Builders of small farm and site carriers need a ready-made running base for their own tipping bodies. They want to bolt on a body, fill the tanks and sell the machine. The product is a radio-controlled hydraulic chassis on rubber tracks, supplied without a body.

It works outdoors in mud, rain and dust, on short hauls through a full day, with one person walking beside it. It must stop and hold on a slope if the radio link or the engine is lost. A raised body must not drop if a hose fails. Track tension must be set in the field with hand tools.

The buyers' bodies are fixed. Each hinges on two 16 mm pins, 580 mm apart between hinge centres. Its 25 mm lifting pin lies 555 mm ahead of the hinge line and 49 mm below it when the body is down.

The maker is a steel fabricator. It has no machine that takes a welded frame, and its tumbler for breaking sharp edges takes pieces up to 300 mm long.

| Need | Target or limit |
|---|---|
| Volume | 200 a year |
| Load, body included | 500 kg, centre up to 700 mm ahead of the hinge |
| Speed | 2 km/h |
| Slope, driven and held fully loaded | 20° |
| Tipping angle | at least 40° |
| Deck height | at most 450 mm |
| Clear deck length for the body | at least 900 mm |
| Overall length and width | at most 2,300 x 1,150 mm |
| Ground clearance | at least 75 mm |
| Mean ground pressure, loaded | at most 25 kPa |
| Mass with oil, without body | at most 500 kg |
| Control enclosure | IP65 |
| Air temperature | -10 to 35 °C |
| Works cost | about 3,200 euros |

The designer's answer:

**What the slope and the turn ask**

I allow 445 kg for the chassis, so with 500 kg on it the machine weighs 945 kg, or 9.3 kN. On 20° the slope pulls 945 x 9.81 x sin 20° = 3.2 kN, half on each track. Rolling resistance comes on top, and so does turning on the spot, which I expect to be the hardest case.

The track comes first, because it sets the height of everything else. A 180 mm belt with 1,404 mm between its end wheels gives 9,270 / (2 x 0.18 x 1.404) = 18 kPa. A 130 mm belt would give 25.4 kPa and fail. Eleven teeth at 72 mm pitch make a sprocket of 126 mm pitch radius. Thirteen teeth would lift the deck by 46 mm, to 446 mm, and ask 18% more torque for the same pull.

The deck can lie between the tracks or over them. Between them, even at the full 1,150 mm width, 790 mm would be left before any running clearance. I put it over them: the lugs reach 320 mm, the deck's underside is at 355 and its top at 400. Deck and tracks are both 950 mm wide.

**Driving two tracks from one engine**

At a pitch radius of 0.126 m, the slope asks 200 N m a side, and about 260 with rolling resistance at a tenth of the weight. For a spot turn I assume a friction of 0.7. The turning moment is 0.7 x 9,270 x 1.404 / 4 = 2.28 kN m. Over the 770 mm gauge that is 373 N m at each sprocket, and about 430 with rolling.

A 315 cm³ orbital motor with 12 MPa across it gives 315 x 12 / 2π x 0.85 = 511 N m, which I rate at 500. A 250 cm³ motor gives 406 and would turn the machine only above that pressure. A smaller motor with a planetary reducer would also do, but it adds a gearbox to each side. The cost aim decides for the direct drive: the sprocket sits on the motor's own tapered shaft, and the motor's bearings carry it.

One pump feeding both tracks would send its oil to the easier one. I use a tandem gear pump, 4.2 cm³ a section, so each track has its own supply. At 3,600 rpm a section displaces 15 l/min, and I count on 14. That turns the motor at 44 rpm, or 43 after its own leakage, and 43 x 0.792 m a minute is 2.04 km/h. With both reliefs open at 16 MPa the pump takes 8.4 x 16 / 2π / 0.9 = 23.8 N m. The 8.2 kW diesel peaks at 25 N m, so blocked tracks should not stall it. That 5% rests on an assumed pump efficiency: it is to be tested, and the reliefs set lower if the engine stalls.

Each motor has a spring-applied 450 N m brake, released by oil only while its track is driven. It closes when the spool centres or the engine stops.

**Lifting the body from below**

One central cylinder needs one pin, one burst valve and two hoses; a pair at the sides doubles all of that. Its base cannot sit at deck level, because from there it would press the lifting pin down. I drop the base pin to 140 mm above the ground, 970 mm ahead of the deck's rear face. With the body down the lifting pin then lies √(479² + 173.5²) = 509.5 mm from it. The cylinder closes to 505, which leaves 4 mm for the spread of welding; from 965 mm the distance would be 504.8 and nothing would be left. The line of thrust passes 143 mm from the hinge. The worst load asks 4,905 x 700 / 143 = 24 kN. A 50 mm bore gives 31 kN at 16 MPa, and 330 mm of stroke turns the body through 44.5°.

That thrust has to travel back to the hinges, and it sets the frame's walls. Two lugs carry it into two low cross members, 80 x 40 x 6. Posts of 45 x 45 x 5 take it up to the inner rails, and the rails take it to the rear end tube with the hinge stubs. If only the four posts on those two members worked, each would carry 7.4 kN over half its 195 mm height, 0.72 kN m, or about 80 MPa in S355. The inner rails and end tubes have 4 mm walls; the other deck tubes have 3 mm.

Each hinge has a 41 mm long bush. Half the peak thrust on 16 x 41 mm is 24 MPa, which a greased pin can take at this slow swing.

The cylinder spool is throttled to 50 mm/s, about 6 l/min. The burst valve in the cap-end port shuts at 12 l/min, so normal lowering does not trip it. A check valve in the bank holds the body up, but not against a leaking hose: below 12 l/min the cylinder would close at up to 100 mm/s, and the body's front end would drop faster still.

Engine, oil tank, battery and controls all stand at the front. This leaves 1,027 mm of clear deck and balances the tipped load. If all 500 kg hung at the hinge, 234 mm behind the sprocket axle, the chassis would stay down as long as its own centre lay 263 mm ahead of that axle. It lies much further forward.

**Wheels that come out with a spanner**

Four rollers a side run between the skirts of a track beam. Their bolts sit in slots open at the bottom, so the machine's weight seats them. The idler's fork slides in the beam's end, and two M16 screws push it forward. They stand level with the idler's axle, one on each side, so the track's pull does not cock the fork. The fork travels 20 mm forward for wear and 54 mm back for fitting a track.

**Making 200 a year**

The frame is sawn hollow section and laser-cut plate, MIG welded, with no press tools. Rollers, idlers and sprockets are needed in hundreds, which pays for patterns, so they are cast in iron and turned only where they run or seat. Axles are turned from C45.

The frame cannot go on a machine after welding, so its bores are reamed by hand in jigs. The cylinder lugs are welded to the low cross members first and reamed in line while their axis is still open; the skirts would close it. The hinge bushes are reamed in line at the end. Laser-cut pieces up to 300 mm go through the tumbler. The motor guards are 299 mm long once bent, and go in then. The engine plate, console table, tank base and tank lid are larger and have their rims chamfered by a cutter. The skirts and motor plates, 1,038 and 354 mm long, need the same, which is not in the model yet.

Engine, pump, motors, valves, cylinder, tracks, radio, control box and bearings are bought.

**Hoses, leads and building order**

The working hoses drop from the valve bank through a window in its table and run rearward under the deck. Each counterbalance valve serves the motor on the opposite side, which gives those short hoses room to bend at 80 mm or more. The stop button and key switch lie in series with the driver board. Loss of signal drops two master relays in series, and either one centres the spools and stops the engine.

The painted frame gets its wheels, motors and tracks first, then the cylinder, power pack, tank, valve bank and control box. Hoses and leads go in last. Filter, filler and gauge are reached from above or from the side. The battery slides out to the rear, with the body tipped. For that work a steel strut, clipped over the extended rod, must hold the body if the oil fails. That need is missed so far: the eye's neck stands only 2 mm proud of the rod, too little to bear on. A collar for the strut, its section, its clip and its place on the chassis have to be worked out.

**Check against the brief**

- Volume: suited to 200 a year, with patterns, jigs and a forming tool for the battery's cover.
- Load: met for lifting, 24 kN needed against 31. The frame's strength is not shown: the hinges lie 0.5 m behind the first posts, and the inner rails' bending there and the welds' fatigue have to be worked out.
- Speed: not shown. The 2.04 km/h on the level, against 2, rests on assumed leakage, which the makers' flow curves have to confirm. It falls when the engine is pulled down.
- Slope: met by calculation, 260 N m against 500 to drive and 200 against 450 to hold.
- Tipping angle: met, 44.5°.
- Deck height: met, 400 mm. Clear deck: met, 1,027 mm.
- Length: met, 2,052 mm over the steel and about 2,080 with the valve leads.
- Width: met, 950 mm overall. On a straight end one pressure hose would bow out on the right, to about 1,005 mm overall. It could snag there and burst beside the person walking, so an elbow at the pump turns it up inside the deck's edge.
- Ground clearance: met, at least 87 mm at the motor flanges and 96 under the guards.
- Ground pressure: met, 18 kPa.
- Mass: likely met. I estimate 445 kg without the cooler, the strut and the cylinder's own check valve; it is to be weighed with all three.
- Body pins: met in place and nominal size. The 16 mm bores at 580 mm and the 25 mm rod eye fit, and with the body down the cylinder has 4 mm of stroke to spare. The buyers must still give their pins' tolerance and the gaps that take the 41 mm bushes and the 28 mm eye.
- IP65: the bought box is IP66 and its switches IP65; the assembled box is to be tested.
- Hose failure: a burst is provided for, to be tested. A slower leak is not, until a pilot-operated check valve sits on the cylinder's own port.
- Stop and hold: provided for, to be tested. If the radio stop depended on one master relay and that welded shut, the machine would drive on. So there are two in series, each held in by its own stop output of the receiver. At every start the driver board must find both outputs open and both relays dropped before it lets either pull in.
- Track tension: met, with spanners.
- Air temperature and a full day's work: missed at 35 °C, otherwise to be tested. I leave out an oil cooler to save cost. I estimate 1 kW of heat on the level and a 60 K rise to shed it, so steady driving at 35 °C would bring the oil to 95 °C. Long work at full pressure needs pauses. A fan-blown oil cooler must be added, sized for a full day at 35 °C; it takes money, weight and current, and whether the alternator can feed its fan beside the controls must still be checked.
- Works cost: not costed. Direct drive, stock tube and one cylinder serve it; the cooler, the strut, the cylinder's own check valve and the second relay with its receiver work against it. All of it has to be priced before release.

The oil cooler, the strut and the cylinder's own check valve are not in the model that follows. All three hold up its release: the strut and the valve protect people, the cooler meets the brief.

design.py (build123d, millimetres) builds the pieces and their assembly, and ends with product, the parts list, where each made piece names the folder of its shop programs. Its other words: bodies: what moves as one, the first standing still; joins: how the copies of a body hold; joints: a tree, each at 0 in the pose drawn; after: joints that move first; holds_by: the pair that keeps a setting, or hand, or load; stops: copies that meet at the end of a range; couples: gears, screws, belts and cables; rolls: how it runs on the floor; cables: drawn only; order: each copy with the way it comes from, and how far; show: about six seconds of the product at work; along: threaded on before the wire is fixed; carries: the load of its use; yearly: how many are made in a year; spec: the ratings, loads, sizes and flows of such a product; drives: what moves each axis; tools: tool points with their payload. Part 1 of 4:

FILE: design.py
"""Radio-controlled hydraulic chassis on rubber tracks. x runs to the right, y forward from the deck's rear face, z up from the floor."""

import math

from build123d import *


# Deck
DECK_W, DECK_L, DECK_TOP = 950, 1950, 400
TUBE, NARROW, TUBE_WALL, TUBE_R = 45, 35, 3, 5
RAIL_WALL, POST_WALL, POST_R = 4, 5, 7.5  # end tubes, inner rails and posts carry the cylinder's thrust back from the hinges
BAY = 420
MID_ROW, TANK_ROW = 405, 1140
FRONT_ROW = 1690
BEARER_X, BRACE_ROW = -45, 1295
GUSSET, GUSSET_T, GUSSET_CLIP, GUSSET_DROP = 80, 4, 6, 8
HOSE_BAR_Y, HOSE_BAR_W, HOSE_BAR_H = 965, 12, 25
HOSE_PLATE_TOP, HOSE_PLATE_FOOT, HOSE_PLATE_H, HOSE_PLATE_T = 285, 240, 22, 4
TIE_SLOT_L, TIE_SLOT_W, TIE_SLOT_PITCH = 30, 6, 100
DECK_UNDER, DECK_MID = DECK_TOP - TUBE, DECK_TOP - TUBE / 2
INNER_X, OUTER_X = (BAY + TUBE) / 2, (DECK_W - NARROW) / 2
SIDE_BAY = DECK_W / 2 - NARROW - BAY / 2 - TUBE
CORNER_MITRE = math.degrees(math.atan(NARROW / TUBE))

# Hinge stubs for a tipping body
STUB_X, STUB_TOP, STUB_L, STUB_SLOPE = 290, 385, 86, 35
STUB_GUSSET_L, STUB_GUSSET_W, STUB_GUSSET_TILT, STUB_GUSSET_DROP = 68, 36, 20, 3
HINGE_D, HINGE_REACH, BUSH_D, BUSH_L = 16, 64, 25, 41
PIN_PLAY, PIN_FLOAT, PIN_HEAD_T, PIN_TAIL, CHAMFER = 0.1, 1, 3, 3, 0.5
HINGE_Z = STUB_TOP - TUBE / 2

# Undercarriage
GAUGE, AXLE_Y, AXLE_Z = 770, 170, 160
LOW_W, LOW_H, LOW_TOP = 80, 40, 160
LOW_WALL, LOW_R = 6, 9  # the posts stand on this wall
LOW_ROWS = (420, 1000, 1170)
BEAM_W, BEAM_H, BEAM_WALL, BEAM_R, BEAM_START, BEAM_L = 80, 60, 4.5, 8, 325, 1054
SKIRT_T, SKIRT_LAP, SKIRT_INSET, SKIRT_HEEL, LOBE_R, LOBE_FOOT = 6, 15, 8, 110, 24, 42
KNEE_L, KNEE_T, KNEE_CLIP = 80, 6, 26
BEAM_Z = LOW_TOP + BEAM_H / 2
LOW_L = GAUGE - BEAM_W - 2 * SKIRT_T

# Rubber track 180 x 72 x 50
TRACK_W, TRACK_PITCH, TRACK_TEETH = 180, 72, 11
TRACK_LINKS = 50
TRACK_IN, TRACK_OUT, TRACK_EDGE_IN, TRACK_RUN_W = 116, 145, 128, 84
LUG = ((20, -20), (20, 22), (50, 22), (88, 0), (88, -24), (44, 0), (42, -20))
LUG_DRAFT, LUG_SINK, SHOULDER_W, SHOULDER_DROP = 8, 4, 22, 5
DIMPLE_W, DIMPLE_L, DIMPLE_DEPTH = 22, 26, 3
SIPE_XS, SIPE_W, SIPE_DEPTH = range(26, 67, 10), 1.5, 1
CHANNEL, HORN_W, HORN_L, HORN_H, POCKET_L, POCKET_FLOOR, POCKET_DEPTH = 22, 10, 22, 20, 42, 24, 18
PITCH_R = TRACK_TEETH * TRACK_PITCH / (2 * math.pi)
WHEELBASE = (TRACK_LINKS - TRACK_TEETH) * TRACK_PITCH / 2
IDLER_Y = AXLE_Y + WHEELBASE

# Wheels
DRAFT, CAST_R = 3, 5
RIM_W, TOOTH_TIP_R, TOOTH_BASE, TOOTH_TIP = 18, 132, 36, 14
SPROCKET_HUB_D, SPROCKET_HUB_L, SPROCKET_WEB, SPROCKET_RIM_IN = 66, 58, 12, 100
SPROCKET_WINDOWS, WINDOW_D, WINDOW_CIRCLE = 6, 44, 134
IDLER_HUB_D, IDLER_WEB, IDLER_RIM_IN, IDLER_SPOKES, SPOKE_W = 76, 14, 100, 6, 28
ROLLERS, ROLLER_PITCH, ROLLER_D, ROLLER_WAIST_D, ROLLER_GAP, ROLLER_WAIST = 4, 296, 110, 64, 47, 39
HUB_L, BEARING_SPAN, SEAL_W, AXLE_SHORT, AXLE_BOLT, AXLE_BOLT_L, AXLE_TAP, AXLE_DRILL = 76, 60, 7, 0.4, 12, 25, 22, 28
AXLE_PLAY, SEAT_FIT, SLEEVE_PLAY, END_FLOAT = 0.02, 0.02, 0.1, 0.1  # the standing rings slide on the axles (g6), the turning ones are pressed (N7)
WHEEL_PLAY, DROPOUT_FLARE = 0.4, 3  # a wheel goes in between its plates with this play, which its bolts then take up
# Bearings 6204 and 6205, sealed, clearance C3; circlips DIN 472, shaft seals DIN 3760
ROLLER_HUB = dict(bore=20, outside=47, width=14, ring=28.6, collar=26, sleeve=28, groove=49.5, groove_w=1.85, clip=1.75)
IDLER_HUB = dict(bore=25, outside=52, width=15, ring=33.6, collar=31, sleeve=32, groove=55, groove_w=2.15, clip=2)
WHEEL_STACK = BEAM_W - WHEEL_PLAY
ROLLER_Z = AXLE_Z - TRACK_IN + ROLLER_D / 2
ROLLER_YS = [AXLE_Y + WHEELBASE / 2 + (k - (ROLLERS - 1) / 2) * ROLLER_PITCH for k in range(ROLLERS)]

# Track tensioner
SLIDE_W, SLIDE_H, SLIDE_WALL, SLIDE_L, SLACKEN, TIGHTEN = 70, 50, 4, 300, 54, 20
BRIDGE_T, BRIDGE_DROP, ARM_T, ARM_R = 15, 55, 10, 28
TENSION_D, TENSION_L, TENSION_OUT, TENSION_EAR, SADDLE_H, SADDLE_PLAY = 16, 100, 70, 20, 14, 0.3
BEAM_END = BEAM_START + BEAM_L
BRIDGE_Y = BEAM_END + SLACKEN
TENSION_TIP_Y = BRIDGE_Y + BRIDGE_T + TIGHTEN - TENSION_L

# Travel motors: flange ISO 3019-2 125 B4, shaft end ISO 775 35 with taper 1:10 and M20 x 1.5, key DIN 6885 6 x 6 x 45
MOTOR_PLATE_T, MOTOR_PLATE_R, MOTOR_SPIGOT, MOTOR_CIRCLE, MOTOR_BOLT, SPIGOT_PLAY = 15, 104, 125, 160, 12, 0.1
MOTOR_FLANGE, MOTOR_FLANGE_T, MOTOR_BODY, MOTOR_L, MOTOR_CAP_D, MOTOR_CAP_L = 145, 30, 104, 164, 80, 22
MOTOR_JOINTS, MOTOR_PORT_BACK, MOTOR_PORT_SPAN, MOTOR_PAD, MOTOR_DRAIN_BACK = (102, 124), 143, 60, 14, 112
SHAFT_D, TAPER, TAPER_L, HUB_OVERHANG = 35, 1 / 10, 58, 2  # the hub stands past the taper's tip, and as far off the shoulder, so the nut can draw it up
KEY_W, KEY_H, KEY_L, KEY_SUNK, KEYWAY_TOP = 6, 6, 45, 3.9, 18.5
BRAKE_PORT_RISE = 24
END_THREAD, END_PITCH, END_THREAD_L, END_NUT_FLATS, END_NUT_H = 20, 1.5, 22, 41, 16
END_WASHER_D, END_WASHER_T = 50, 3
BRACE_L, BRACE_W, BRACE_T = 160, 70, 6
GUARD_T, GUARD_HALF, GUARD_X, GUARD_W, GUARD_FOOT_W, GUARD_H, GUARD_LIP, GUARD_HOLE, GUARD_HOLE_Z = 6, 64, 157, 68, 120, 166, 28, 30, 54
GUARD_TAB_W, GUARD_TAB_H, GUARD_BOLT_SPAN, GUARD_PAD_H, GUARD_PAD_T = 94, 62, 56, 28, 15
MOTOR_FACE = LOW_L / 2 - MOTOR_PLATE_T
HUB_START = (GAUGE - SPROCKET_HUB_L) / 2 - MOTOR_FACE
TAPER_END, TAPER_END_D = HUB_START + SPROCKET_HUB_L - HUB_OVERHANG, SHAFT_D - TAPER * TAPER_L
HUB_NARROW_D = TAPER_END_D - TAPER * HUB_OVERHANG
HUB_WIDE_D = HUB_NARROW_D + TAPER * SPROCKET_HUB_L
GUARD_Y, GUARD_Z = AXLE_Y - GUARD_HALF, AXLE_Z - GUARD_HALF
GUARD_BOLT_XS = [GUARD_X + (GUARD_TAB_W + k * GUARD_BOLT_SPAN) / 2 for k in (-1, 1)]

# Tipping cylinder 50/28 x 330; without a body its rod eye lies on the rear low cross member
RAM_Y, RAM_CLOSED, RAM_SWING = 970, 505, 40  # a body that is down leaves the cylinder 4 mm to close
RAM_STROKE, BODY_EYE = 330, 557  # a body's eye stands this far from its hinge, and tips by 44.5 degrees
RAM_BORE, RAM_ROD, BARREL_D, BARREL_START, BARREL_END, GLAND_D, GLAND_L = 50, 28, 58, 26, 420, 64, 40
RAM_CAP, PISTON_L, RAM_BOSS_TOP = 10, 24, 40
PISTON_STEP_D, PISTON_STEP, RAM_WAY_D, RAM_WAY_FOOT, RAM_PORT_INSET = 40, 4, 7, 18, 5
BORE_START = BARREL_START + RAM_CAP
BORE_END = BORE_START + RAM_STROKE + PISTON_L
RAM_PORTS = (BORE_START + RAM_PORT_INSET, BORE_END - RAM_PORT_INSET)
EYE_D, EYE_W, RAM_PIN, RAM_PIN_HEAD, RAM_PIN_GROOVE, RAM_CLIP_T = 46, 28, 25, 32, 23.9, 1.2
RAM_LUG_T, RAM_LUG_R, RAM_LUG_GAP, RAM_LUG_HORN, RAM_LUG_TIE = 10, 24, 29, 24, 16
RAM_Z = LOW_TOP - LOW_H / 2
RAM_SLOPE = math.degrees(math.asin((LOW_TOP + EYE_D / 2 - RAM_Z) / RAM_CLOSED))

# Counterbalance valves
LOCK_X, LOCK_Y, LOCK_W, LOCK_L, LOCK_H, LOCK_PORT_SPAN, LOCK_SCREW_SPAN = 96, 380, 76, 78, 34, 46, 60
LOCK_CARTRIDGES = ((-1, 16), (1, -10))
SHELF_W, SHELF_L, SHELF_T, SHELF_HOLE = 60, 112, 6, 34
LOCK_Z = LOW_TOP + SHELF_T + LOCK_H / 2

# Hose ends, ISO 8434-1 studs: thread, pitch, hexagon, ferrule, hose, bore, straight length, elbow rise, elbow reach
DRAIN = dict(thread=12, pitch=1.5, hexagon=17, ferrule=19, hose=14, bore=6, length=54, rise=36, reach=48)
WORK = dict(thread=18, pitch=1.5, hexagon=22, ferrule=22, hose=17, bore=10, length=72, rise=48, reach=62)
RETURN = dict(thread=22, pitch=1.5, hexagon=27, ferrule=27, hose=22, bore=13, length=76, rise=60, reach=70)
SUCTION = dict(thread=33, pitch=2, hexagon=41, ferrule=42, hose=35, bore=25, length=60)
BURST = {**WORK, "hexagon": 24, "rise": 33}
STUD_L, PORT_DEPTH, BANJO_D, BANJO_H = 12, 15, 28, 22

# Oil tank
TANK_X, TANK_Y, TANK_W, TANK_D, TANK_H, TANK_T, TANK_LID_OVER = 222, 1035, 320, 340, 372, 3, 2
TANK_BASE_T, TANK_BASE_OVER, TANK_EAR_L, TANK_BOLT_SPAN, TANK_BOLT_YS, TANK_EAR_EDGE = 5, 8, 150, 380, (1055, 1115), 20
SEAT_W, SEAT_T = 56, 15
BAFFLE_Y, BAFFLE_H, BAFFLE_NOTCH = 200, 220, 45
FILTER_AT, FILTER_PAD, FILTER_PAD_T, FILTER_BOWL, FILTER_BOLT_SPAN = (138, 1125), 90, 10, 60, 70
FILTER_FLANGE_T, FILTER_HEAD_D, FILTER_HEAD_H, FILTER_PORT_Z, FILTER_PORT_OUT, FILTER_DEPTH = 8, 72, 44, 26, 44, 170
FILTER_LID_H, FILTER_FLUTES, FILTER_GRIP = 9, 10, (44, 9, 26)
FILLER_AT, FILLER_CAP_D, FILLER_CAP_H, FILLER_COLLAR_H = (316, 1100), 74, 34, 6
TANK_DRAIN_YS, TANK_DRAIN_Z, GAUGE_Y, GAUGE_Z, GAUGE_SPAN = (1075, 1160), 716, 1075, 672, 127
SUCTION_AT, PLUG_AT = (344, 450), (110, 432)
# Weld bosses: thread, pitch, collar, its height, spigot, its depth
SMALL_BOSS = dict(thread=12, pitch=1.5, collar=32, high=6, spigot=20, deep=8)
SUCTION_BOSS = dict(thread=33, pitch=2, collar=54, high=12, spigot=42, deep=6)
FILLER_NECK = dict(thread=36, pitch=2, collar=64, high=22, spigot=46, deep=5)
BOSS_PLAY = 0.4
TANK_FLOOR = DECK_TOP + TANK_BASE_T
TANK_TOP = TANK_FLOOR + TANK_H + TANK_T
TANK_LEFT, TANK_RIGHT, TANK_FRONT = TANK_X - TANK_W / 2, TANK_X + TANK_W / 2, TANK_Y + TANK_D

# Engine 192F, about the crank's centre on the drive face; bought parts are given by opposite corners
ENGINE_AT = (-45, 1510, 550)
ENGINE_PLATE_L, ENGINE_PLATE_T, MOUNT_D, MOUNT_H, MOUNT_STUD, FOOT_T = 340, 6, 40, 20, 28, 12
ENGINE_FEET = [(x, y) for x in (-145, -45) for y in (-125, 125)]
CRANKCASE = ((-185, -105, -112), (0, 105, 100))
CYLINDER_FINS, FIN_PITCH, FIN_T = ((-165, -50, 108), (-25, 50, 204)), 12, 4
CYLINDER_HEAD, ROCKER_COVER = ((-160, -48, 204), (-30, 48, 255)), ((-140, -36, 255), (-50, 36, 285))
COWL_R, COWL_X, COWL_DUCT = 135, (-260, -185), ((-260, -120, 0), (-185, 70, 150))
RECOIL_R, RECOIL_L, RECOIL_SLOTS = 86, 60, 30
FLYWHEEL_D, FLYWHEEL_X, FLYWHEEL_T, FAN_BLADES = 220, -190, 40, 18
MUFFLER, TAIL_PIPE, TAIL_PIPE_D = ((-217, -195, 160), (29, -55, 288)), ((-182, -190, 193), (-178, -292, 154), (-214, -297, 163)), 38
AIR_CLEANER, FUEL_TANK = ((-303, -160, 170), (-223, -20, 300)), ((-222, 55, 160), (30, 190, 300))
STARTER_AT, STARTER_D, STARTER_L, SOLENOID_AT, SOLENOID_D = (-185, -144, 42), 76, 120, (-146, -144, 98), 42
CRANK_D, CRANK_OUT, CRANK_KEY, ENGINE_PILOT, ENGINE_CIRCLE = 25, 39, (8, 7, 22), 70, 127
RELAY_AT, RELAY_W, RELAY_DROP, RELAY_TAB_T = (-112, -17), 28, 10, 2
FOOT_Z = DECK_TOP + ENGINE_PLATE_T + MOUNT_H - ENGINE_AT[2]

# Bell housing, coupling and tandem pump with an SAE AA flange
BELL_L, BELL_FLANGE_D, BELL_FLANGE_T, BELL_D, BELL_END_T = 90, 148, 12, 104, 14
PUMP_PILOT, PUMP_BOLT_SPAN, PUMP_TAP, PUMP_DRILL, PUMP_SHAFT, PUMP_SHAFT_OUT, PUMP_KEY = 50.8, 82.6, 20, 24, 12.7, 32, 3.2
PUMP_FLANGE_T, PUMP_W, PUMP_H, PUMP_L, PUMP_DROP, PUMP_PORT_OUT, PUMP_INLET_OUT = 12, 64, 90, 160, 12, 55, 95
COUPLING_D, COUPLING_START, COUPLING_L, COUPLING_HUBS, HUB_PLAY = 54, 16, 58, (25, 20), 0.04
JAWS, JAW_H, SPIDER_D, SPIDER_LEG, KEY_HOLE = 3, 12, 26, 9, 10
SET_SCREW_ZS = (COUPLING_HUBS[0] / 2, COUPLING_L - COUPLING_HUBS[1] / 2)

# Battery 12 V 60 Ah, BCI group 86
BATTERY_AT, BATTERY_W, BATTERY_D, BATTERY_H, BATTERY_LID = (-276, 1211), 230, 173, 185, 16
POST_D, POST_H, POST_XS, POST_Y = 17, 18, (-70, 70), 40
TRAY_T, TRAY_L, TRAY_LIP, TRAY_PLAY, ROD_SPAN, ROD_L = 3, 284, 18, 1.4, 260, 215
COVER_T, COVER_L, COVER_W, COVER_STEP, COVER_CROWN, COVER_DRAFT = 2.3, 280, 180, (220, 156, 24), (190, 110, 38), 8
COVER_HOLE, COVER_HOLE_Z, COVER_HOLE_YS = 16, 12, (-8, 16, 40)  # they pass the leads' lugs, and let gas out
HOLD_DOWN_T, HOLD_DOWN_WINDOW = 3, (214, 140)

# Console, valve bank and control box
TABLE_X, TABLE_W, TABLE_TOP, TABLE_T, LEG_SPAN = 228, 436, 680, 6, 380
BANK_AT, BANK_W, BANK_L, BANK_H, SECTION, COIL_D, COIL_L, COIL_Z = (115, 1825), 190, 110, 110, 40, 36, 55, 85
BANK_PORT_Y, BANK_END_X, BANK_BOLT_Y, BANK_RETURN_Z, PLUG_W, PLUG_H = 22, 77, 38, 30, 30, 32
BOX_AT, BOX_W, BOX_L, BOX_H, BOX_T, BOX_R, LID_H, GASKET_T = (330, 1808), 220, 230, 66, 3, 6, 8, 1.6
PILLAR, BOX_BOSS_D, BOX_BOSS_H, BOX_TAP, LID_TAP = 12, 12, 14, 11, 14
PLATE_W, PLATE_L, PLATE_T = 200, 194, 3
BOX_SCREWS = [(x, y) for x in (-92, 92) for y in (-62, 62)]
PLATE_SCREWS = [(x, y) for x in (-42, 42) for y in (-86, 86)]
BOX_GLANDS, BOX_SWITCHES, COIL_GLAND_X, BOX_PORT_Z = (-5, 30), (15, 70), -63, 49
GLAND_THREAD, COIL_GLAND_THREAD, SWITCH_THREAD, PANEL_PLAY, COIL_LEAD_D, BUNDLE_R = 16, 20, 22, 0.4, 5, 3.4
THROTTLE_AT, ANTENNA_AT = (-88, -93), (88, -93)
BOARD_AT, BOARD_W, BOARD_L, BOARD_T, BOARD_INSET, STANDOFF_D, STANDOFF_H = (-42, 0), 110, 150, 1.6, 5, 4.2, 7
COIL_HEADERS = [(x, y) for y in (-62, 62) for x in (-36, -21, -6)]
SUPPLY_HEADER, RECEIVER_HEADER, ENGINE_HEADER, HEADER_H = (47, 48), (47, 0), (47, -48), 10.2
RECEIVER_AT, RECEIVER_W, RECEIVER_L, RECEIVER_H, RECEIVER_SCREW_SPAN = (62, -10), 56, 90, 30, 106
RADIO_W, RADIO_L, RADIO_H, RADIO_HOOP, RADIO_CHEEK = 208, 136, 80, 64, 26
CRADLE_T, CRADLE_LIP, CRADLE_PLAY = 2, 16, 1
TABLE_Y = (FRONT_ROW + DECK_L) / 2
LID_TOP = TABLE_TOP + BOX_H + GASKET_T + LID_H
LID_SCREWS = [(i * (BOX_W - PILLAR) / 2, j * (BOX_L - PILLAR) / 2) for i in (-1, 1) for j in (-1, 1)]
BOARD_HOLES = [(i * (BOARD_W / 2 - BOARD_INSET), j * (BOARD_L / 2 - BOARD_INSET)) for i in (-1, 1) for j in (-1, 1)]
BANK_BOLTS = [(i * BANK_END_X, j * BANK_BOLT_Y) for i in (-1, 1) for j in (-1, 1)]
BANK_PORTS = [(i * SECTION, j * BANK_PORT_Y) for i in (-1, 0, 1) for j in (-1, 1)]
RECEIVER_SCREWS = [(RECEIVER_AT[0], RECEIVER_AT[1] + j * RECEIVER_SCREW_SPAN / 2) for j in (-1, 1)]

EDGE_BREAK = 0.5

# Fasteners by thread
CLEAR = {3: 3.2, 4: 4.5, 5: 5.5, 6: 6.6, 8: 9, 10: 11, 12: 13, 20: 21}
PITCH = {3: 0.5, 4: 0.7, 5: 0.8, 6: 1, 8: 1.25, 10: 1.5, 12: 1.75, 16: 2}
FLATS = {6: 10, 8: 13, 10: 16, 12: 18, 16: 24}
BOLT_HEAD = {8: 5.3, 10: 6.4, 12: 7.5, 16: 10}
CAP_HEAD = {4: (7, 3), 5: (8.5, 4), 6: (10, 5), 8: (13, 6), 12: (18, 10)}
NUT_H, THIN_NUT_H = {6: 5.2, 10: 8.4}, 8
WASHER = {6: (6.4, 12, 1.6), 10: (10.5, 20, 2)}
SPRING_WASHER = {8: (8.1, 14.8, 2), 10: (10.2, 18.1, 2.2), 12: (12.2, 21.1, 2.5)}  # DIN 127, pressed flat
NYLON_RING = {6: (9.4, 1.8), 10: (15, 3)}  # ISO 7040

X, Y, Z = Vector(1, 0, 0), Vector(0, 1, 0), Vector(0, 0, 1)
ON = (Align.CENTER, Align.CENTER, Align.MIN)
CUT = Mode.SUBTRACT
SIDES = (-1, 1)


def tan(degrees):
    return math.tan(math.radians(degrees))


def polar(radius, degrees):
    return radius * math.cos(math.radians(degrees)), radius * math.sin(math.radians(degrees))


def outline(*corners, mode=Mode.ADD):
    """A closed outline in the open sketch. A corner is (x, y), or (x, y, radius) if it is rounded."""
    with BuildSketch() as shape:
        Polygon(*[corner[:2] for corner in corners], align=None)
        for x, y, radius in [corner for corner in corners if len(corner) == 3]:
            fillet(shape.vertices().sort_by_distance((x, y, 0))[0], radius)
    add(shape.sketch, mode=mode)


def both_ways(half):
    """A profile (r, z) that is given above z = 0, followed by its mirror image."""
    return [*half, *[(r, -z, *rest) for r, z, *rest in reversed(half) if z]]


def boss(start, way, d, length, mode=Mode.ADD):
    """A cylinder in the open part, from start along way."""
    with Locations(Plane(start, z_dir=way)):
        Cylinder(d / 2, length, align=ON, mode=mode)


def hexagon(start, way, flats, length, mode=Mode.ADD):
    with BuildSketch(Plane(start, z_dir=way)) as shape:
        RegularPolygon(flats / 2, 6, major_radius=False)
    extrude(shape.sketch, length, mode=mode)


def block(low, high, radius=0, along=None, mode=Mode.ADD):
    """A box in the open part between two corners; its edges along one axis, or all of them, are rounded."""
    with BuildPart() as shape:
        with Locations(low):
            Box(*(b - a for a, b in zip(low, high)), align=Align.MIN)
        if radius:
            fillet(shape.edges().filter_by(along) if along else shape.edges(), radius)
    add(shape.part, mode=mode)


def pipe(points, d, radius, mode=Mode.ADD):
    """A round bar in the open part, bent through points."""
    with BuildLine() as path:
        FilletPolyline(*points, radius=radius)
    with BuildSketch(Plane(points[0], z_dir=Vector(points[1]) - Vector(points[0]))) as section:
        Circle(d / 2)
    sweep(section.sketch, path.wire(), mode=mode)


def flange(root, outward, width, t, height, lap=0):
    """Folds a wall up from the edge of the open sheet part, at an inside radius of t. Above the bend it is lap wider at each end."""
    plane = Plane(root, x_dir=outward, z_dir=outward.cross(Z))
    with BuildSketch(plane) as bend:
        with Locations((0, 2 * t)):
            Circle(2 * t)
            Circle(t, mode=CUT)
        Rectangle(2 * t, 2 * t, align=Align.MIN, mode=Mode.INTERSECT)
    extrude(bend.sketch, width / 2, both=True)
    with BuildSketch(plane) as wall:
        with Locations((t, 2 * t)):
            Rectangle(t, height - 2 * t, align=Align.MIN)
    extrude(wall.sketch, width / 2 + lap, both=True)


def pan(width, length, t, height, gap=0.5):
    """A floor with four walls, by its outside sizes."""
    Box(width - 4 * t, length - 4 * t, t, align=ON)
    for s in SIDES:
        flange((s * (width / 2 - 2 * t), 0, 0), X * s, length - 4 * t, t, height, t - gap)
        flange((0, s * (length / 2 - 2 * t), 0), Y * s, width - 4 * t, t, height, t + gap)


def break_rims(size):
    """Chamfers the outline of the open plate on both faces; with size 0 it stays as cut."""
    if size:
        chamfer([edge for face in faces().filter_by(Plane.XY) for edge in face.outer_wire().edges()], size)


def dropout(length):
    """A slot for an axle's bolt, from the axle along x, with a flared mouth."""
    r = CLEAR[AXLE_BOLT] / 2
    with BuildSketch(mode=Mode.PRIVATE) as slot:
        Circle(r)
        outline(*both_ways([(length + DROPOUT_FLARE, r + DROPOUT_FLARE), (length - 2 * DROPOUT_FLARE, r), (0, r)]))
    return slot.sketch


def box_tube(w, h, wall, r, length, mitre=0):
    """Hollow section along x, centred. Mitred ends leave the -y side the longer."""
    with BuildSketch(Plane.YZ) as section:
        RectangleRounded(w, h, r)
        RectangleRounded(w - 2 * wall, h - 2 * wall, r - wall, mode=CUT)
    extrude(section.sketch, length / 2 + w * tan(mitre), both=True)
    for s in SIDES if mitre else ():
        split(bisect_by=Plane((s * length / 2, 0, 0), z_dir=(s, tan(mitre), 0)), keep=Keep.BOTTOM)


# Frame

def make_end_tube():
    with BuildPart() as tube:
        box_tube(TUBE, TUBE, RAIL_WALL, TUBE_R, DECK_W - NARROW, CORNER_MITRE)
    return tube.part


def make_outer_rail():
    with BuildPart() as tube:
        box_tube(NARROW, TUBE, TUBE_WALL, TUBE_R, DECK_L - TUBE, 90 - CORNER_MITRE)
    return tube.part


def make_inner_rail():
    with BuildPart() as tube:
        box_tube(TUBE, TUBE, RAIL_WALL, TUBE_R, DECK_L - 2 * TUBE)
    return tube.part


def make_centre_cross():
    with BuildPart() as tube:
        box_tube(TUBE, TUBE, TUBE_WALL, TUBE_R, BAY)
    return tube.part


def make_outer_cross():
    with BuildPart() as tube:
        box_tube(NARROW, TUBE, TUBE_WALL, TUBE_R, SIDE_BAY)
    return tube.part


def make_engine_bearer():
    with BuildPart() as tube:
        box_tube(TUBE, TUBE, TUBE_WALL, TUBE_R, FRONT_ROW - TANK_ROW - TUBE)
    return tube.part


def make_tank_bearer():
    with BuildPart() as tube:
        box_tube(TUBE, TUBE, TUBE_WALL, TUBE_R, BAY / 2 - BEARER_X - TUBE / 2)
    return tube.part


def make_post():
    with BuildPart() as tube:
        box_tube(TUBE, TUBE, POST_WALL, POST_R, DECK_UNDER - LOW_TOP)
    return tube.part


def make_console_leg():
    with BuildPart() as tube:
        box_tube(NARROW, TUBE, TUBE_WALL, TUBE_R, TABLE_TOP - TABLE_T - DECK_TOP)
    return tube.part


def make_low_cross():
    with BuildPart() as tube:
        box_tube(LOW_W, LOW_H, LOW_WALL, LOW_R, LOW_L)
    return tube.part


def make_track_beam():
    with BuildPart() as tube:
        box_tube(BEAM_W, BEAM_H, BEAM_WALL, BEAM_R, BEAM_L)
    return tube.part


def make_fork_slide():
    with BuildPart() as tube:
        box_tube(SLIDE_W, SLIDE_H, SLIDE_WALL, BEAM_R, SLIDE_L)
    return tube.part


def make_hinge_stub():
    """A body's two cheeks straddle it and turn on the bush's ends, so nothing swings inside the tube."""
    with BuildPart() as stub:
        box_tube(NARROW, TUBE, TUBE_WALL, TUBE_R, 4 * STUB_L)
        split(bisect_by=Plane.YZ)
        split(bisect_by=Plane((STUB_L, 0, 0), z_dir=(1, 0, tan(STUB_SLOPE))), keep=Keep.BOTTOM)
        with Locations(Plane((HINGE_REACH, 0, 0), z_dir=Y)):
            Hole(BUSH_D / 2)
    return stub.part


def make_hinge_bush():
    """Welded all round to both walls of its stub. The greased pin comes with the body, and bears with 24 MPa at the relief's setting."""
    bore, r, end = HINGE_D / 2, (BUSH_D - BOSS_PLAY) / 2, BUSH_L / 2
    with BuildPart() as bush:
        with BuildSketch(Plane.XZ):
            outline(*both_ways([(bore, end - CHAMFER), (bore + CHAMFER, end), (r - CHAMFER, end), (r, end - CHAMFER)]))
        revolve()
    return bush.part


def make_hose_bar():
    with BuildPart() as bar:
        Box(BAY, HOSE_BAR_W, HOSE_BAR_H)
    return bar.part


def make_hose_plate():
    """Its slots take hose ties, which are not drawn"""
    with BuildPart() as plate:
        with BuildSketch():
            outline((-HOSE_PLATE_TOP / 2, 0), (-HOSE_PLATE_FOOT / 2, -HOSE_PLATE_H, 4), (HOSE_PLATE_FOOT / 2, -HOSE_PLATE_H, 4), (HOSE_PLATE_TOP / 2, 0))
            with Locations((0, -HOSE_PLATE_H / 2)), GridLocations(TIE_SLOT_PITCH, 0, 3, 1):
                SlotOverall(TIE_SLOT_L, TIE_SLOT_W, mode=CUT)
        extrude(amount=HOSE_PLATE_T)
    return plate.part


def gusset(length, width, t, clip=GUSSET_CLIP, land=3):
    """A triangle with blunt tips, its corner clipped to clear the weld there."""
    with BuildSketch() as shape:
        outline((clip, 0), (length, 0), (length, land), (land, width), (0, width), (0, clip))
    extrude(shape.sketch, t)


def make_corner_gusset():
    with BuildPart() as plate:
        gusset(GUSSET, GUSSET, GUSSET_T)
    return plate.part


def make_stub_gusset():
    with BuildPart() as plate:
        gusset(STUB_GUSSET_L, STUB_GUSSET_W, GUSSET_T, clip=GUSSET_T)
    return plate.part


def make_motor_brace():
    with BuildPart() as plate:
        gusset(BRACE_L, BRACE_W, BRACE_T)
    return plate.part


def make_beam_knee():
    """Ties a low cross member to the side of the track beam, over the skirt's lap, which would otherwise bend under a side load."""
    with BuildPart() as plate:
        gusset(KNEE_L, BEAM_H - BEAM_R, KNEE_T, clip=KNEE_CLIP)
    return plate.part


def make_skirt():
    """One on each side of a track beam; the machine's weight seats the rollers' bolts in the ends of their slots. The origin is on the first axle."""
    axles = [y - ROLLER_YS[0] for y in ROLLER_YS]
    start, end = BEAM_START + SKIRT_INSET - ROLLER_YS[0], BEAM_END - SKIRT_INSET - ROLLER_YS[0]
    hem, top, heel = LOW_TOP - LOW_H - SKIRT_T - ROLLER_Z, LOW_TOP + SKIRT_LAP - ROLLER_Z, LOW_TOP + BEAM_H - SKIRT_LAP - ROLLER_Z
    lobes = [corner for x in axles for corner in ((x - LOBE_FOOT, hem, 10), (x - LOBE_R, -LOBE_R, 10), (x + LOBE_R, -LOBE_R, 10), (x + LOBE_FOOT, hem, 10))]
    with BuildPart() as plate:
        with BuildSketch():
            outline((start, hem, 5), *lobes, (end, hem), (end, top), (start + SKIRT_HEEL + heel - top, top, 10), (start + SKIRT_HEEL, heel, 10), (start, heel, 5))
            with Locations(*[(x, 0) for x in axles]):
                add(dropout(LOBE_R), rotation=-90, mode=CUT)
        extrude(amount=SKIRT_T)
    return plate.part


def make_motor_plate():
    reach, low, high = LOW_ROWS[0] - AXLE_Y, LOW_TOP - LOW_H - AXLE_Z, LOW_TOP + BEAM_H - SKIRT_LAP - SKIRT_T - AXLE_Z
    with BuildPart() as plate:
        with BuildSketch():
            with BuildLine():
                nose = CenterArc((0, 0), MOTOR_PLATE_R, 75, 210)
                Polyline(nose @ 1, (reach, low), (reach, high), nose @ 0)
            make_face()
            Circle(MOTOR_SPIGOT / 2, mode=CUT)
            with PolarLocations(MOTOR_CIRCLE / 2, 4, 45):
                Circle(MOTOR_BOLT / 2, mode=CUT)
        extrude(amount=MOTOR_PLATE_T)
        chamfer([e for e in plate.edges().filter_by(GeomType.CIRCLE).group_by(Axis.Z)[-1] if e.radius == MOTOR_SPIGOT / 2], CHAMFER)
    return plate.part


def make_guard_pad():
    """Welded to the rear low cross member; a motor guard is bolted to it."""
    with BuildPart() as plate:
        with BuildSketch():
            RectangleRounded(GUARD_TAB_W, GUARD_PAD_H, 3)
            with GridLocations(GUARD_BOLT_SPAN, 0, 2, 1):
                Circle(10 / 2, mode=CUT)
        extrude(amount=GUARD_PAD_T)
    return plate.part


def make_right_motor_guard():
    """Runs under the motor and up behind it. The origin is its inner rear corner."""
    t, length = GUARD_T, LOW_ROWS[0] - GUARD_PAD_T - GUARD_Y
    with BuildPart() as guard:
        with BuildSketch():
            outline((0, 2 * t), (GUARD_FOOT_W, 2 * t), (GUARD_FOOT_W, 2 * GUARD_HALF, 10), (GUARD_TAB_W, 3 * GUARD_HALF, 10), (GUARD_TAB_W, length - 2 * t), (0, length - 2 * t))
        extrude(amount=t)
        flange((GUARD_FOOT_W / 2, 2 * t, 0), -Y, GUARD_FOOT_W, t, GUARD_H)
        flange((GUARD_TAB_W / 2, length - 2 * t, 0), Y, GUARD_TAB_W, t, GUARD_TAB_H)
        block((GUARD_W, -t, GUARD_LIP), (GUARD_FOOT_W + 2 * t, 2 * t, GUARD_H + 2 * t), 3, Axis.Y, CUT)
        boss((GUARD_W / 2, 0, GUARD_HOLE_Z), Y, GUARD_HOLE, t, CUT)
        for x in GUARD_BOLT_XS:
            boss((x - GUARD_X, length, LOW_TOP - LOW_H / 2 - GUARD_Z), -Y, CLEAR[10], t, CUT)
    return guard.part


def make_left_motor_guard():
    with BuildPart() as guard:
        add(make_right_motor_guard())
        mirror(about=Plane.YZ, mode=Mode.REPLACE)
    return guard.part


def make_cylinder_lug():
    """Its tail shares the thrust between the two front low cross members. The flat of its horn stops the barrel at full swing. The origin is on the pin."""
    face, tail, top, foot = LOW_ROWS[1] - RAM_Y, LOW_ROWS[2] + LOW_W - 2 * LOW_R - RAM_Y, LOW_TOP - RAM_Z, LOW_TOP - LOW_H + LOW_R - RAM_Z
    raised = RAM_SLOPE + RAM_SWING
    normal, along = Vector(polar(BARREL_START, 180 - raised)), Vector(polar(1, 90 - raised))
    heel, horn = normal + along * 8, normal + along * RAM_LUG_HORN
    with BuildPart() as lug:
        with BuildSketch():
            with BuildLine():
                eye = CenterArc((0, 0), RAM_LUG_R, 180 - raised, 100 + raised)
                Polyline(eye @ 1, (face, foot), (face, top), (tail, top), (tail, top + RAM_LUG_TIE), (face, top + RAM_LUG_TIE), horn, heel, eye @ 0)
            make_face()
            Circle(RAM_PIN / 2, mode=CUT)
        extrude(amount=RAM_LUG_T)
    return lug.part


def make_valve_shelf():
    """The origin is under the middle of the valve, where the brake line leaves."""
    with BuildPart() as plate:
        with BuildSketch():
            with Locations((0, (SHELF_L - LOCK_L) / 2)):
                RectangleRounded(SHELF_W, SHELF_L, 4)
            Circle(SHELF_HOLE / 2, mode=CUT)
            with GridLocations(0, LOCK_SCREW_SPAN, 1, 2):
                Circle(6 / 2, mode=CUT)
        extrude(amount=SHELF_T)
    return plate.part


def make_tank_seat():
    """The origin is the middle of its front end."""
    with BuildPart() as plate:
        with BuildSketch():
            Rectangle(SEAT_W, TANK_ROW - HOSE_BAR_Y - HOSE_BAR_W, align=(Align.CENTER, Align.MAX))
            with Locations(*[(0, y - TANK_ROW) for y in TANK_BOLT_YS]):
                Circle(10 / 2, mode=CUT)
        extrude(amount=SEAT_T)
    return plate.part


def make_engine_plate(edge=EDGE_BREAK):
    """The origin is under the engine's."""
    left, right = -INNER_X - ENGINE_AT[0], BEARER_X - ENGINE_AT[0]
    with BuildPart() as plate:
        with BuildSketch():
            with Locations(((left + right) / 2, 0)):
                RectangleRounded(right - left + NARROW / 2, ENGINE_PLATE_L, 8)
            with Locations(*ENGINE_FEET):
                Circle(CLEAR[10] / 2, mode=CUT)
        extrude(amount=ENGINE_PLATE_T)
        break_rims(edge)
    return plate.part


def make_battery_tray():
    """Lips on all four sides, and two ears for the hold-down rods."""
    length, width = (size + TRAY_PLAY - 2 * TRAY_T for size in (BATTERY_W, BATTERY_D))
    with BuildPart() as tray:
        with BuildSketch():
            Rectangle(length, width)
            RectangleRounded(TRAY_L, BATTERY_D / 3, 10)
            with GridLocations(ROD_SPAN, 0, 2, 1):
                Circle(CLEAR[6] / 2, mode=CUT)
        extrude(amount=TRAY_T)
        for s in SIDES:
            flange((0, s * width / 2, 0), Y * s, length - 4 * TRAY_T, TRAY_T, TRAY_LIP)
            for way in SIDES:
                flange((s * length / 2, way * width / 3, 0), X * s, width / 4, TRAY_T, TRAY_LIP)
    return tray.part


def make_console_table(edge=EDGE_BREAK):
    """Valve bank and control box are screwed to it; the working hoses drop through its window."""
    bank, box = (BANK_AT[0] - TABLE_X, BANK_AT[1] - TABLE_Y), (BOX_AT[0] - TABLE_X, BOX_AT[1] - TABLE_Y)
    with BuildPart() as plate:
        with BuildSketch():
            RectangleRounded(TABLE_W, DECK_L - FRONT_ROW, 6)
            with Locations(bank):
                RectangleRounded(3 * SECTION, 4 * BANK_PORT_Y, 8, mode=CUT)
                with Locations(*BANK_BOLTS):
                    Circle(CLEAR[8] / 2, mode=CUT)
            with Locations(box), Locations(*BOX_SCREWS):
                Circle(CLEAR[5] / 2, mode=CUT)
        extrude(amount=TABLE_T)
        break_rims(edge)
    return plate.part


# Tensioner

def make_fork_bridge():
    """Joins slide and arms. Its two screws stand level with the idler's axle, one to each side, so the track's pull doesn't cock the fork. The origin is on the slide's axis."""
    half, ear, level = BEAM_W / 2 + ARM_T + 6, TENSION_OUT + TENSION_EAR, AXLE_Z - BEAM_Z
    right = [(ear, -BRIDGE_DROP, 8), (ear, level + TENSION_EAR, 8), (half, BEAM_H / 2 + 2, 8)]
    with BuildPart() as plate:
        with BuildSketch():
            outline(*right, *[(-x, y, r) for x, y, r in reversed(right)])
            with Locations(*[(s * TENSION_OUT, level) for s in SIDES]):
                Circle(TENSION_D / 2, mode=CUT)
        extrude(amount=BRIDGE_T)
    return plate.part


def make_fork_arm():
    """The track's pull seats the idler's bolt in the end of the slot. The origin is on the axle."""
    root, low, high = BRIDGE_Y + BRIDGE_T - IDLER_Y, BEAM_Z - BRIDGE_DROP + 8 - AXLE_Z, BEAM_Z + SLIDE_H / 2 - AXLE_Z
    with BuildPart() as plate:
        with BuildSketch():
            with BuildLine():
                nose = CenterArc((0, 0), ARM_R, -95, 173)
                Polyline(nose @ 1, (root, high), (root, low), nose @ 0)
            make_face()
            add(dropout(ARM_R), mode=CUT)
        extrude(amount=ARM_T)
    return plate.part


def make_tension_lug():
    """A saddle that sits on the track beam and on the skirts' edges. The screws' tips only push on it, and are free to follow the fork's play. The origin is midway between them."""
    side, tip, top, lap = BEAM_W / 2 + SADDLE_PLAY, TENSION_OUT + TENSION_EAR, LOW_TOP + BEAM_H - AXLE_Z, LOW_TOP + SKIRT_LAP - AXLE_Z
    right = [(side, top, BEAM_R - 2), (side, lap), (side + SKIRT_T, lap), (side + SKIRT_T, -2 * TENSION_EAR), (tip, -TENSION_EAR, 8), (tip, TENSION_EAR, 8), (side + SADDLE_H, top + SADDLE_H, 8)]
    with BuildPart() as plate:
        with BuildSketch():
            outline(*right, *[(-x, *rest) for x, *rest in reversed(right)])
        extrude(amount=BRIDGE_T)
    return plate.part


# Wheels

def disc_profile(hub_d, hub_l, web, rim_in, rim_out):
    """Half section of a cast wheel, with draft from the parting at z = 0."""
    lean = tan(DRAFT)
    return both_ways([(0, hub_l / 2), (hub_d / 2, hub_l / 2), (hub_d / 2 + (hub_l - web) / 2 * lean, web / 2, CAST_R), (rim_in - RIM_W + web, web / 2, CAST_R),
                      (rim_in, RIM_W / 2, CAST_R), (rim_out, RIM_W / 2)])


def make_sprocket_casting():
    root = math.sqrt(TRACK_IN ** 2 - (TOOTH_BASE / 2) ** 2)
    with BuildPart() as wheel:
        with BuildSketch(Plane.XZ):
            outline(*disc_profile(SPROCKET_HUB_D, SPROCKET_HUB_L, SPROCKET_WEB, SPROCKET_RIM_IN, TOOTH_TIP_R + CAST_R))
        revolve()
        with BuildSketch() as teeth:
            Circle(TRACK_IN)
            with PolarLocations(0, TRACK_TEETH):
                outline((root - 1, -TOOTH_BASE / 2), (TOOTH_TIP_R, -TOOTH_TIP / 2, 4), (TOOTH_TIP_R, TOOTH_TIP / 2, 4), (root - 1, TOOTH_BASE / 2))
            fillet([v for v in teeth.vertices() if abs(Vector(v).length - TRACK_IN) < 0.01], CAST_R)
        extrude(amount=SPROCKET_HUB_L / 2, both=True, taper=DRAFT, mode=Mode.INTERSECT)
        with PolarLocations(WINDOW_CIRCLE / 2, SPROCKET_WINDOWS), Locations(Plane.XY, Plane.YX):
            Cone(WINDOW_D / 2, WINDOW_D / 2 + RIM_W * tan(DRAFT), RIM_W, align=ON, mode=CUT)
    return wheel.part


def make_sprocket():
    """The bore is the motor shaft's ISO 775 taper, and narrows toward the nut at +z."""
    wide, narrow, end = HUB_WIDE_D / 2, HUB_NARROW_D / 2, SPROCKET_HUB_L / 2
    with BuildPart() as wheel:
        add(make_sprocket_casting())
        with BuildSketch(Plane.XZ):
            outline((0, -end), (wide, -end), (narrow, end), (0, end))
        revolve(mode=CUT)
        chamfer(wheel.edges(Select.LAST).filter_by(GeomType.CIRCLE), CHAMFER)
        Box(KEYWAY_TOP, KEY_W, SPROCKET_HUB_L, align=(Align.MIN, Align.CENTER, Align.CENTER), mode=CUT)
    return wheel.part


def clip_seat(hub):
    """How far a circlip's inner face lies from the middle of its wheel."""
    return BEARING_SPAN / 2 - hub["width"] - hub["clip"]


def bearing_bore(hub):
    """One straight seat, bored in one pass. From each end a bearing is pressed down onto its circlip, and a seal onto the bearing's outer ring."""
    r, groove, end = (hub["outside"] - SEAT_FIT) / 2, clip_seat(hub), HUB_L / 2
    with BuildSketch(Plane.XZ) as section:
        outline(*both_ways([(0, end), (r + CHAMFER, end), (r, end - CHAMFER), (r, groove + hub["groove_w"]), (hub["groove"] / 2, groove + hub["groove_w"]), (hub["groove"] / 2, groove), (r, groove)]))
    revolve(section.sketch, mode=CUT)


def make_idler_casting(stock=0):
    """With stock for turning on tread and hub faces."""
    with BuildPart() as wheel:
        with BuildSketch(Plane.XZ):
            outline(*disc_profile(IDLER_HUB_D, HUB_L + 2 * stock, IDLER_WEB, IDLER_RIM_IN, TRACK_IN + stock))
        revolve()
        with BuildSketch() as windows:
            Circle(IDLER_RIM_IN - RIM_W + CAST_R)
            Circle(IDLER_HUB_D / 2 + 2 * CAST_R, mode=CUT)
            with PolarLocations(0, IDLER_SPOKES):
                Rectangle(TRACK_IN, SPOKE_W, align=(Align.MIN, Align.CENTER), mode=CUT)
            fillet(windows.vertices(), 8)
        extrude(amount=RIM_W, both=True, taper=-DRAFT, mode=CUT)
    return wheel.part


def make_idler():
    with BuildPart() as wheel:
        add(make_idler_casting())
        chamfer([e for e in wheel.edges().filter_by(GeomType.CIRCLE) if e.radius == TRACK_IN], 2 * CHAMFER)
        bearing_bore(IDLER_HUB)
    return wheel.part


def make_roller():
    """Its two treads straddle the track's guide horns."""
    r, end, edge = ROLLER_D / 2, HUB_L / 2, 2 * CHAMFER
    with BuildPart() as wheel:
        with BuildSketch(Plane.XZ):
            outline(*both_ways([(0, end), (r - edge, end), (r, end - edge), (r, ROLLER_GAP / 2), (ROLLER_WAIST_D / 2, ROLLER_WAIST / 2, CAST_R)]))
        revolve()
        bearing_bore(ROLLER_HUB)
    return wheel.part


def axle(hub):
    """A dead axle with a collar between the bearings, tapped at both ends."""
    r, end, collar = (hub["bore"] - AXLE_PLAY) / 2, (WHEEL_STACK - AXLE_SHORT) / 2, BEARING_SPAN / 2 - hub["width"]
    with BuildSketch(Plane.XZ) as section:
        outline(*both_ways([(0, end), (r - CHAMFER, end), (r, end - CHAMFER), (r, collar), (hub["collar"] / 2, collar)]))
    revolve(section.sketch)
    for s in SIDES:
        boss((0, 0, s * end), -Z * s, AXLE_BOLT, AXLE_TAP, CUT)
        boss((0, 0, s * end), -Z * s, AXLE_BOLT - PITCH[AXLE_BOLT], AXLE_DRILL, CUT)


def make_roller_axle():
    with BuildPart() as shaft:
        axle(ROLLER_HUB)
    return shaft.part


def make_idler_axle():
    with BuildPart() as shaft:
        axle(IDLER_HUB)
    return shaft.part


def sleeve(hub):
    """Clamps the inner ring, and is the seal's running face. Its chamfer leads the wheel in between its plates."""
    inside, outside, length = (hub["bore"] + SLEEVE_PLAY) / 2, hub["sleeve"] / 2, (WHEEL_STACK - BEARING_SPAN) / 2
    with BuildSketch(Plane.XZ) as section:
        outline((inside, 0), (outside, 0), (outside, length - 2 * CHAMFER), (outside - 2 * CHAMFER, length), (inside, length))
    revolve(section.sketch)


def make_roller_sleeve():
    with BuildPart() as ring:
        sleeve(ROLLER_HUB)
    return ring.part


def make_idler_sleeve():
    with BuildPart() as ring:
        sleeve(IDLER_HUB)
    return ring.part


def make_end_washer():
    with BuildPart() as washer:
        Cylinder(END_WASHER_D / 2, END_WASHER_T, align=ON)
        Hole(CLEAR[END_THREAD] / 2)
    return washer.part


def headed_pin(d, head, grip, groove, clip):
    """The head stands under z = 0; a clip's groove follows the grip."""
    r, start, stop = (d - PIN_PLAY) / 2, grip + PIN_FLOAT, grip + PIN_FLOAT + END_FLOAT + clip
    with BuildSketch(Plane.XZ) as section:
        outline((0, -PIN_HEAD_T), (head / 2, -PIN_HEAD_T), (head / 2, 0), (r, 0), (r, start), (groove / 2, start), (groove / 2, stop), (r, stop),
                (r, stop + PIN_TAIL - 2 * CHAMFER), (r - 2 * CHAMFER, stop + PIN_TAIL), (0, stop + PIN_TAIL))
    revolve(section.sketch)


def make_cylinder_pin():
    with BuildPart() as pin:
        headed_pin(RAM_PIN, RAM_PIN_HEAD, RAM_LUG_GAP + 2 * RAM_LUG_T, RAM_PIN_GROOVE, RAM_CLIP_T)
    return pin.part


# Oil tank

def make_tank_base(edge=EDGE_BREAK):
    """The origin is under the middle of the rear wall's outer face."""
    half, ear, rear, front = TANK_W / 2 + TANK_BASE_OVER, TANK_BOLT_SPAN / 2 + TANK_EAR_EDGE, -TANK_BASE_OVER, TANK_D + TANK_BASE_OVER
    right = [(ear, rear, 6), (ear, TANK_EAR_L, 6), (half, TANK_EAR_L, 6), (half, front, 6)]
    with BuildPart() as plate:
        with BuildSketch():
            outline(*right, *[(-x, y, r) for x, y, r in reversed(right)])
            with Locations(*[(s * TANK_BOLT_SPAN / 2, y - TANK_Y) for s in SIDES for y in TANK_BOLT_YS]):
                Circle(CLEAR[10] / 2, mode=CUT)
        extrude(amount=TANK_BASE_T)
        break_rims(edge)
    return plate.part


def tank_wall(edge):
    """An end of the tank in the xy plane, and one side folded up from it. Its free edge is an outer corner of the tank; the other cut edges lie in the seams."""
    Box(TANK_W - 2 * TANK_T, TANK_H, TANK_T, align=Align.MIN)
    if edge:
        chamfer(edges().filter_by(Axis.Y).group_by(Axis.X)[0].sort_by(Axis.Z)[0], edge)
    flange((TANK_W - 2 * TANK_T, TANK_H / 2, 0), X, TANK_H, TANK_T, TANK_D - TANK_T)


def make_tank_rear_wall(edge=EDGE_BREAK):
    with BuildPart() as wall:
        tank_wall(edge)
        for y in TANK_DRAIN_YS:
            boss((TANK_W, TANK_DRAIN_Z - TANK_FLOOR, y - TANK_Y), -X, SMALL_BOSS["spigot"] + BOSS_PLAY, TANK_T, CUT)
    return wall.part


def make_tank_front_wall(edge=EDGE_BREAK):
    with BuildPart() as wall:
        tank_wall(edge)
        for (x, z), size in ((SUCTION_AT, SUCTION_BOSS), (PLUG_AT, SMALL_BOSS)):
            boss((x - TANK_LEFT, z - TANK_FLOOR, 0), Z, size["spigot"] + BOSS_PLAY, TANK_T, CUT)
        for s in SIDES:
            boss((TANK_W, GAUGE_Z + s * GAUGE_SPAN / 2 - TANK_FLOOR, TANK_FRONT - GAUGE_Y), -X, SMALL_BOSS["spigot"] + BOSS_PLAY, TANK_T, CUT)
    return wall.part


def make_tank_baffle():
    """Parts the returning oil from the suction; the oil passes its cut corners."""
    half = TANK_W / 2 - TANK_T
    with BuildPart() as plate:
        with BuildSketch():
            outline((BAFFLE_NOTCH - half, 0), (half - BAFFLE_NOTCH, 0), (half, BAFFLE_NOTCH), (half, BAFFLE_H), (-half, BAFFLE_H), (-half, BAFFLE_NOTCH))
        extrude(amount=TANK_T)
    return plate.part

def make_tank_lid(edge=EDGE_BREAK):
    with BuildPart() as plate:
        with BuildSketch():
            RectangleRounded(TANK_W + 2 * TANK_LID_OVER, TANK_D + 2 * TANK_LID_OVER, 3)
            for (x, y), d in ((FILTER_AT, FILTER_BOWL + 2), (FILLER_AT, FILLER_NECK["spigot"] + BOSS_PLAY)):
                with Locations((x - TANK_X, y - TANK_Y - TANK_D / 2)):
                    Circle(d / 2, mode=CUT)
        extrude(amount=TANK_T)
        break_rims(edge)
    return plate.part


def make_filter_pad():
    with BuildPart() as plate:
        with BuildSketch():
            RectangleRounded(FILTER_PAD + 10, FILTER_PAD + 10, 10)
            Circle(FILTER_BOWL / 2 + 1, mode=CUT)
            with GridLocations(FILTER_BOLT_SPAN, FILTER_BOLT_SPAN, 2, 2):
                Circle(6 / 2, mode=CUT)
        extrude(amount=FILTER_PAD_T)
    return plate.part


def weld_boss(size):
    """The collar stands on z = 0 and the spigot goes into the wall."""
    bore, collar, high, spigot, deep = size["thread"] / 2, size["collar"] / 2, size["high"], size["spigot"] / 2, size["deep"]
    with BuildSketch(Plane.XZ) as section:
        outline((bore, -deep), (spigot - CHAMFER, -deep), (spigot, CHAMFER - deep), (spigot, 0), (collar, 0), (collar, high), (bore, high))
    revolve(section.sketch)


def make_small_boss():
    with BuildPart() as part:
        weld_boss(SMALL_BOSS)
    return part.part


def make_suction_boss():
    with BuildPart() as part:
        weld_boss(SUCTION_BOSS)
    return part.part


def make_filler_neck():
    with BuildPart() as part:
        weld_boss(FILLER_NECK)
    return part.part


# Power pack and controls

def make_bell_housing():
    """Centres the pump on the engine's pilot, round the coupling. The pump hub's set screw is fitted through the hole underneath, which also drains it."""
    bore, pilot = ENGINE_PILOT / 2, PUMP_PILOT / 2
    with BuildPart() as bell:
        with BuildSketch(Plane.XZ):
            outline((bore + CHAMFER, 0), (BELL_FLANGE_D / 2, 0), (BELL_FLANGE_D / 2, BELL_FLANGE_T), (BELL_D / 2, BELL_FLANGE_T), (BELL_D / 2, BELL_L),
                    (pilot + CHAMFER, BELL_L), (pilot, BELL_L - CHAMFER), (pilot, BELL_L - BELL_END_T), (bore, BELL_L - BELL_END_T), (bore, CHAMFER))
        revolve()
        with PolarLocations(ENGINE_CIRCLE / 2, 4, 45):
            Cylinder(CLEAR[8] / 2, BELL_FLANGE_T, align=ON, mode=CUT)
        with Locations((0, 0, BELL_L)), GridLocations(PUMP_BOLT_SPAN, 0, 2, 1):
            Hole(8 / 2, PUMP_TAP)
            Hole((8 - PITCH[8]) / 2, PUMP_DRILL)
        boss((0, 0, COUPLING_START + SET_SCREW_ZS[1]), -Y, KEY_HOLE, BELL_D, CUT)
    return bell.part


def make_cover_form(skin=0):
    """The battery cover's dome, grown by skin."""
    (length, width, step), (crown_l, crown_w, crown) = COVER_STEP, COVER_CROWN
    with BuildPart() as dome:
        with BuildSketch():
            RectangleRounded(length + 2 * skin, width + 2 * skin, 25 + skin)
        extrude(amount=step + skin, taper=COVER_DRAFT)
        fillet(dome.edges().group_by(Axis.Z)[-1], 4 + skin)
        with BuildPart():
            with BuildSketch(Plane.XZ):
                with BuildLine():
                    arch = ThreePointArc((-crown_l / 2, step - 1 + skin), (0, crown + skin), (crown_l / 2, step - 1 + skin))
                    Line(arch @ 1, arch @ 0)
                make_face()
            extrude(amount=crown_w, both=True)
            with BuildSketch(Plane.XY.offset(step - 2)):
                Rectangle(length, crown_w + 2 * skin)
            extrude(amount=crown, taper=3 * COVER_DRAFT, mode=Mode.INTERSECT)
    return dome.part


def make_battery_frame():
    """The rods draw it onto the battery's lid, so the plastic cover carries no load."""
    with BuildPart() as plate:
        with BuildSketch():
            RectangleRounded(COVER_L, COVER_W, 4)
            RectangleRounded(*HOLD_DOWN_WINDOW, 15, mode=CUT)
            with GridLocations(ROD_SPAN, 0, 2, 1):
                Circle(CLEAR[6] / 2, mode=CUT)
        extrude(amount=HOLD_DOWN_T)
    return plate.part


def make_battery_cover():
    with BuildPart() as cover:
        with BuildSketch():
            Rectangle(COVER_L, COVER_W)
            with GridLocations(ROD_SPAN, 0, 2, 1):
                Circle(CLEAR[6] / 2, mode=CUT)
        extrude(amount=COVER_T)
        add(make_cover_form(COVER_T))
        add(make_cover_form(), mode=CUT)
        for y in COVER_HOLE_YS:
            boss((COVER_L / 2, y, COVER_HOLE_Z), -X, COVER_HOLE, COVER_L / 4, CUT)
    return cover.part


def make_mounting_plate():
    """Carries board and receiver, so that no screw passes through the box's floor."""
    with BuildPart() as plate:
        with BuildSketch():
            RectangleRounded(PLATE_W, PLATE_L, 6)
            with Locations(*PLATE_SCREWS):
                Circle(CLEAR[5] / 2, mode=CUT)
            with Locations(*RECEIVER_SCREWS):
                Circle(5 / 2, mode=CUT)
            with Locations(BOARD_AT), Locations(*BOARD_HOLES):
                Circle(STANDOFF_D / 2, mode=CUT)
        extrude(amount=PLATE_T)
    return plate.part


def make_radio_cradle():
    with BuildPart() as cradle:
        pan(*(size + 2 * (CRADLE_PLAY + CRADLE_T) for size in (RADIO_W, RADIO_L)), CRADLE_T, CRADLE_LIP)
    return cradle.part


def make_driver_board():
    with BuildPart() as board:
        with BuildSketch():
            Rectangle(BOARD_W, BOARD_L)
            with Locations(*BOARD_HOLES):
                Circle(CLEAR[3] / 2, mode=CUT)
        extrude(amount=BOARD_T)
    return board.part


# Bought: tracks and hydraulics

def track_station(s):
    """The frame at distance s along the pitch line from the top of the sprocket: its origin on the wheels' centre line, z pointing out of the loop."""
    wrap = math.pi * PITCH_R
    half, s = divmod(s % (2 * (WHEELBASE + wrap)), WHEELBASE + wrap)
    run, turn = min(s, WHEELBASE), math.degrees(max(s - WHEELBASE, 0) / PITCH_R)
    return Pos(0, WHEELBASE - run if half else run, 0) * Rot(-180 * half - turn, 0, 0)
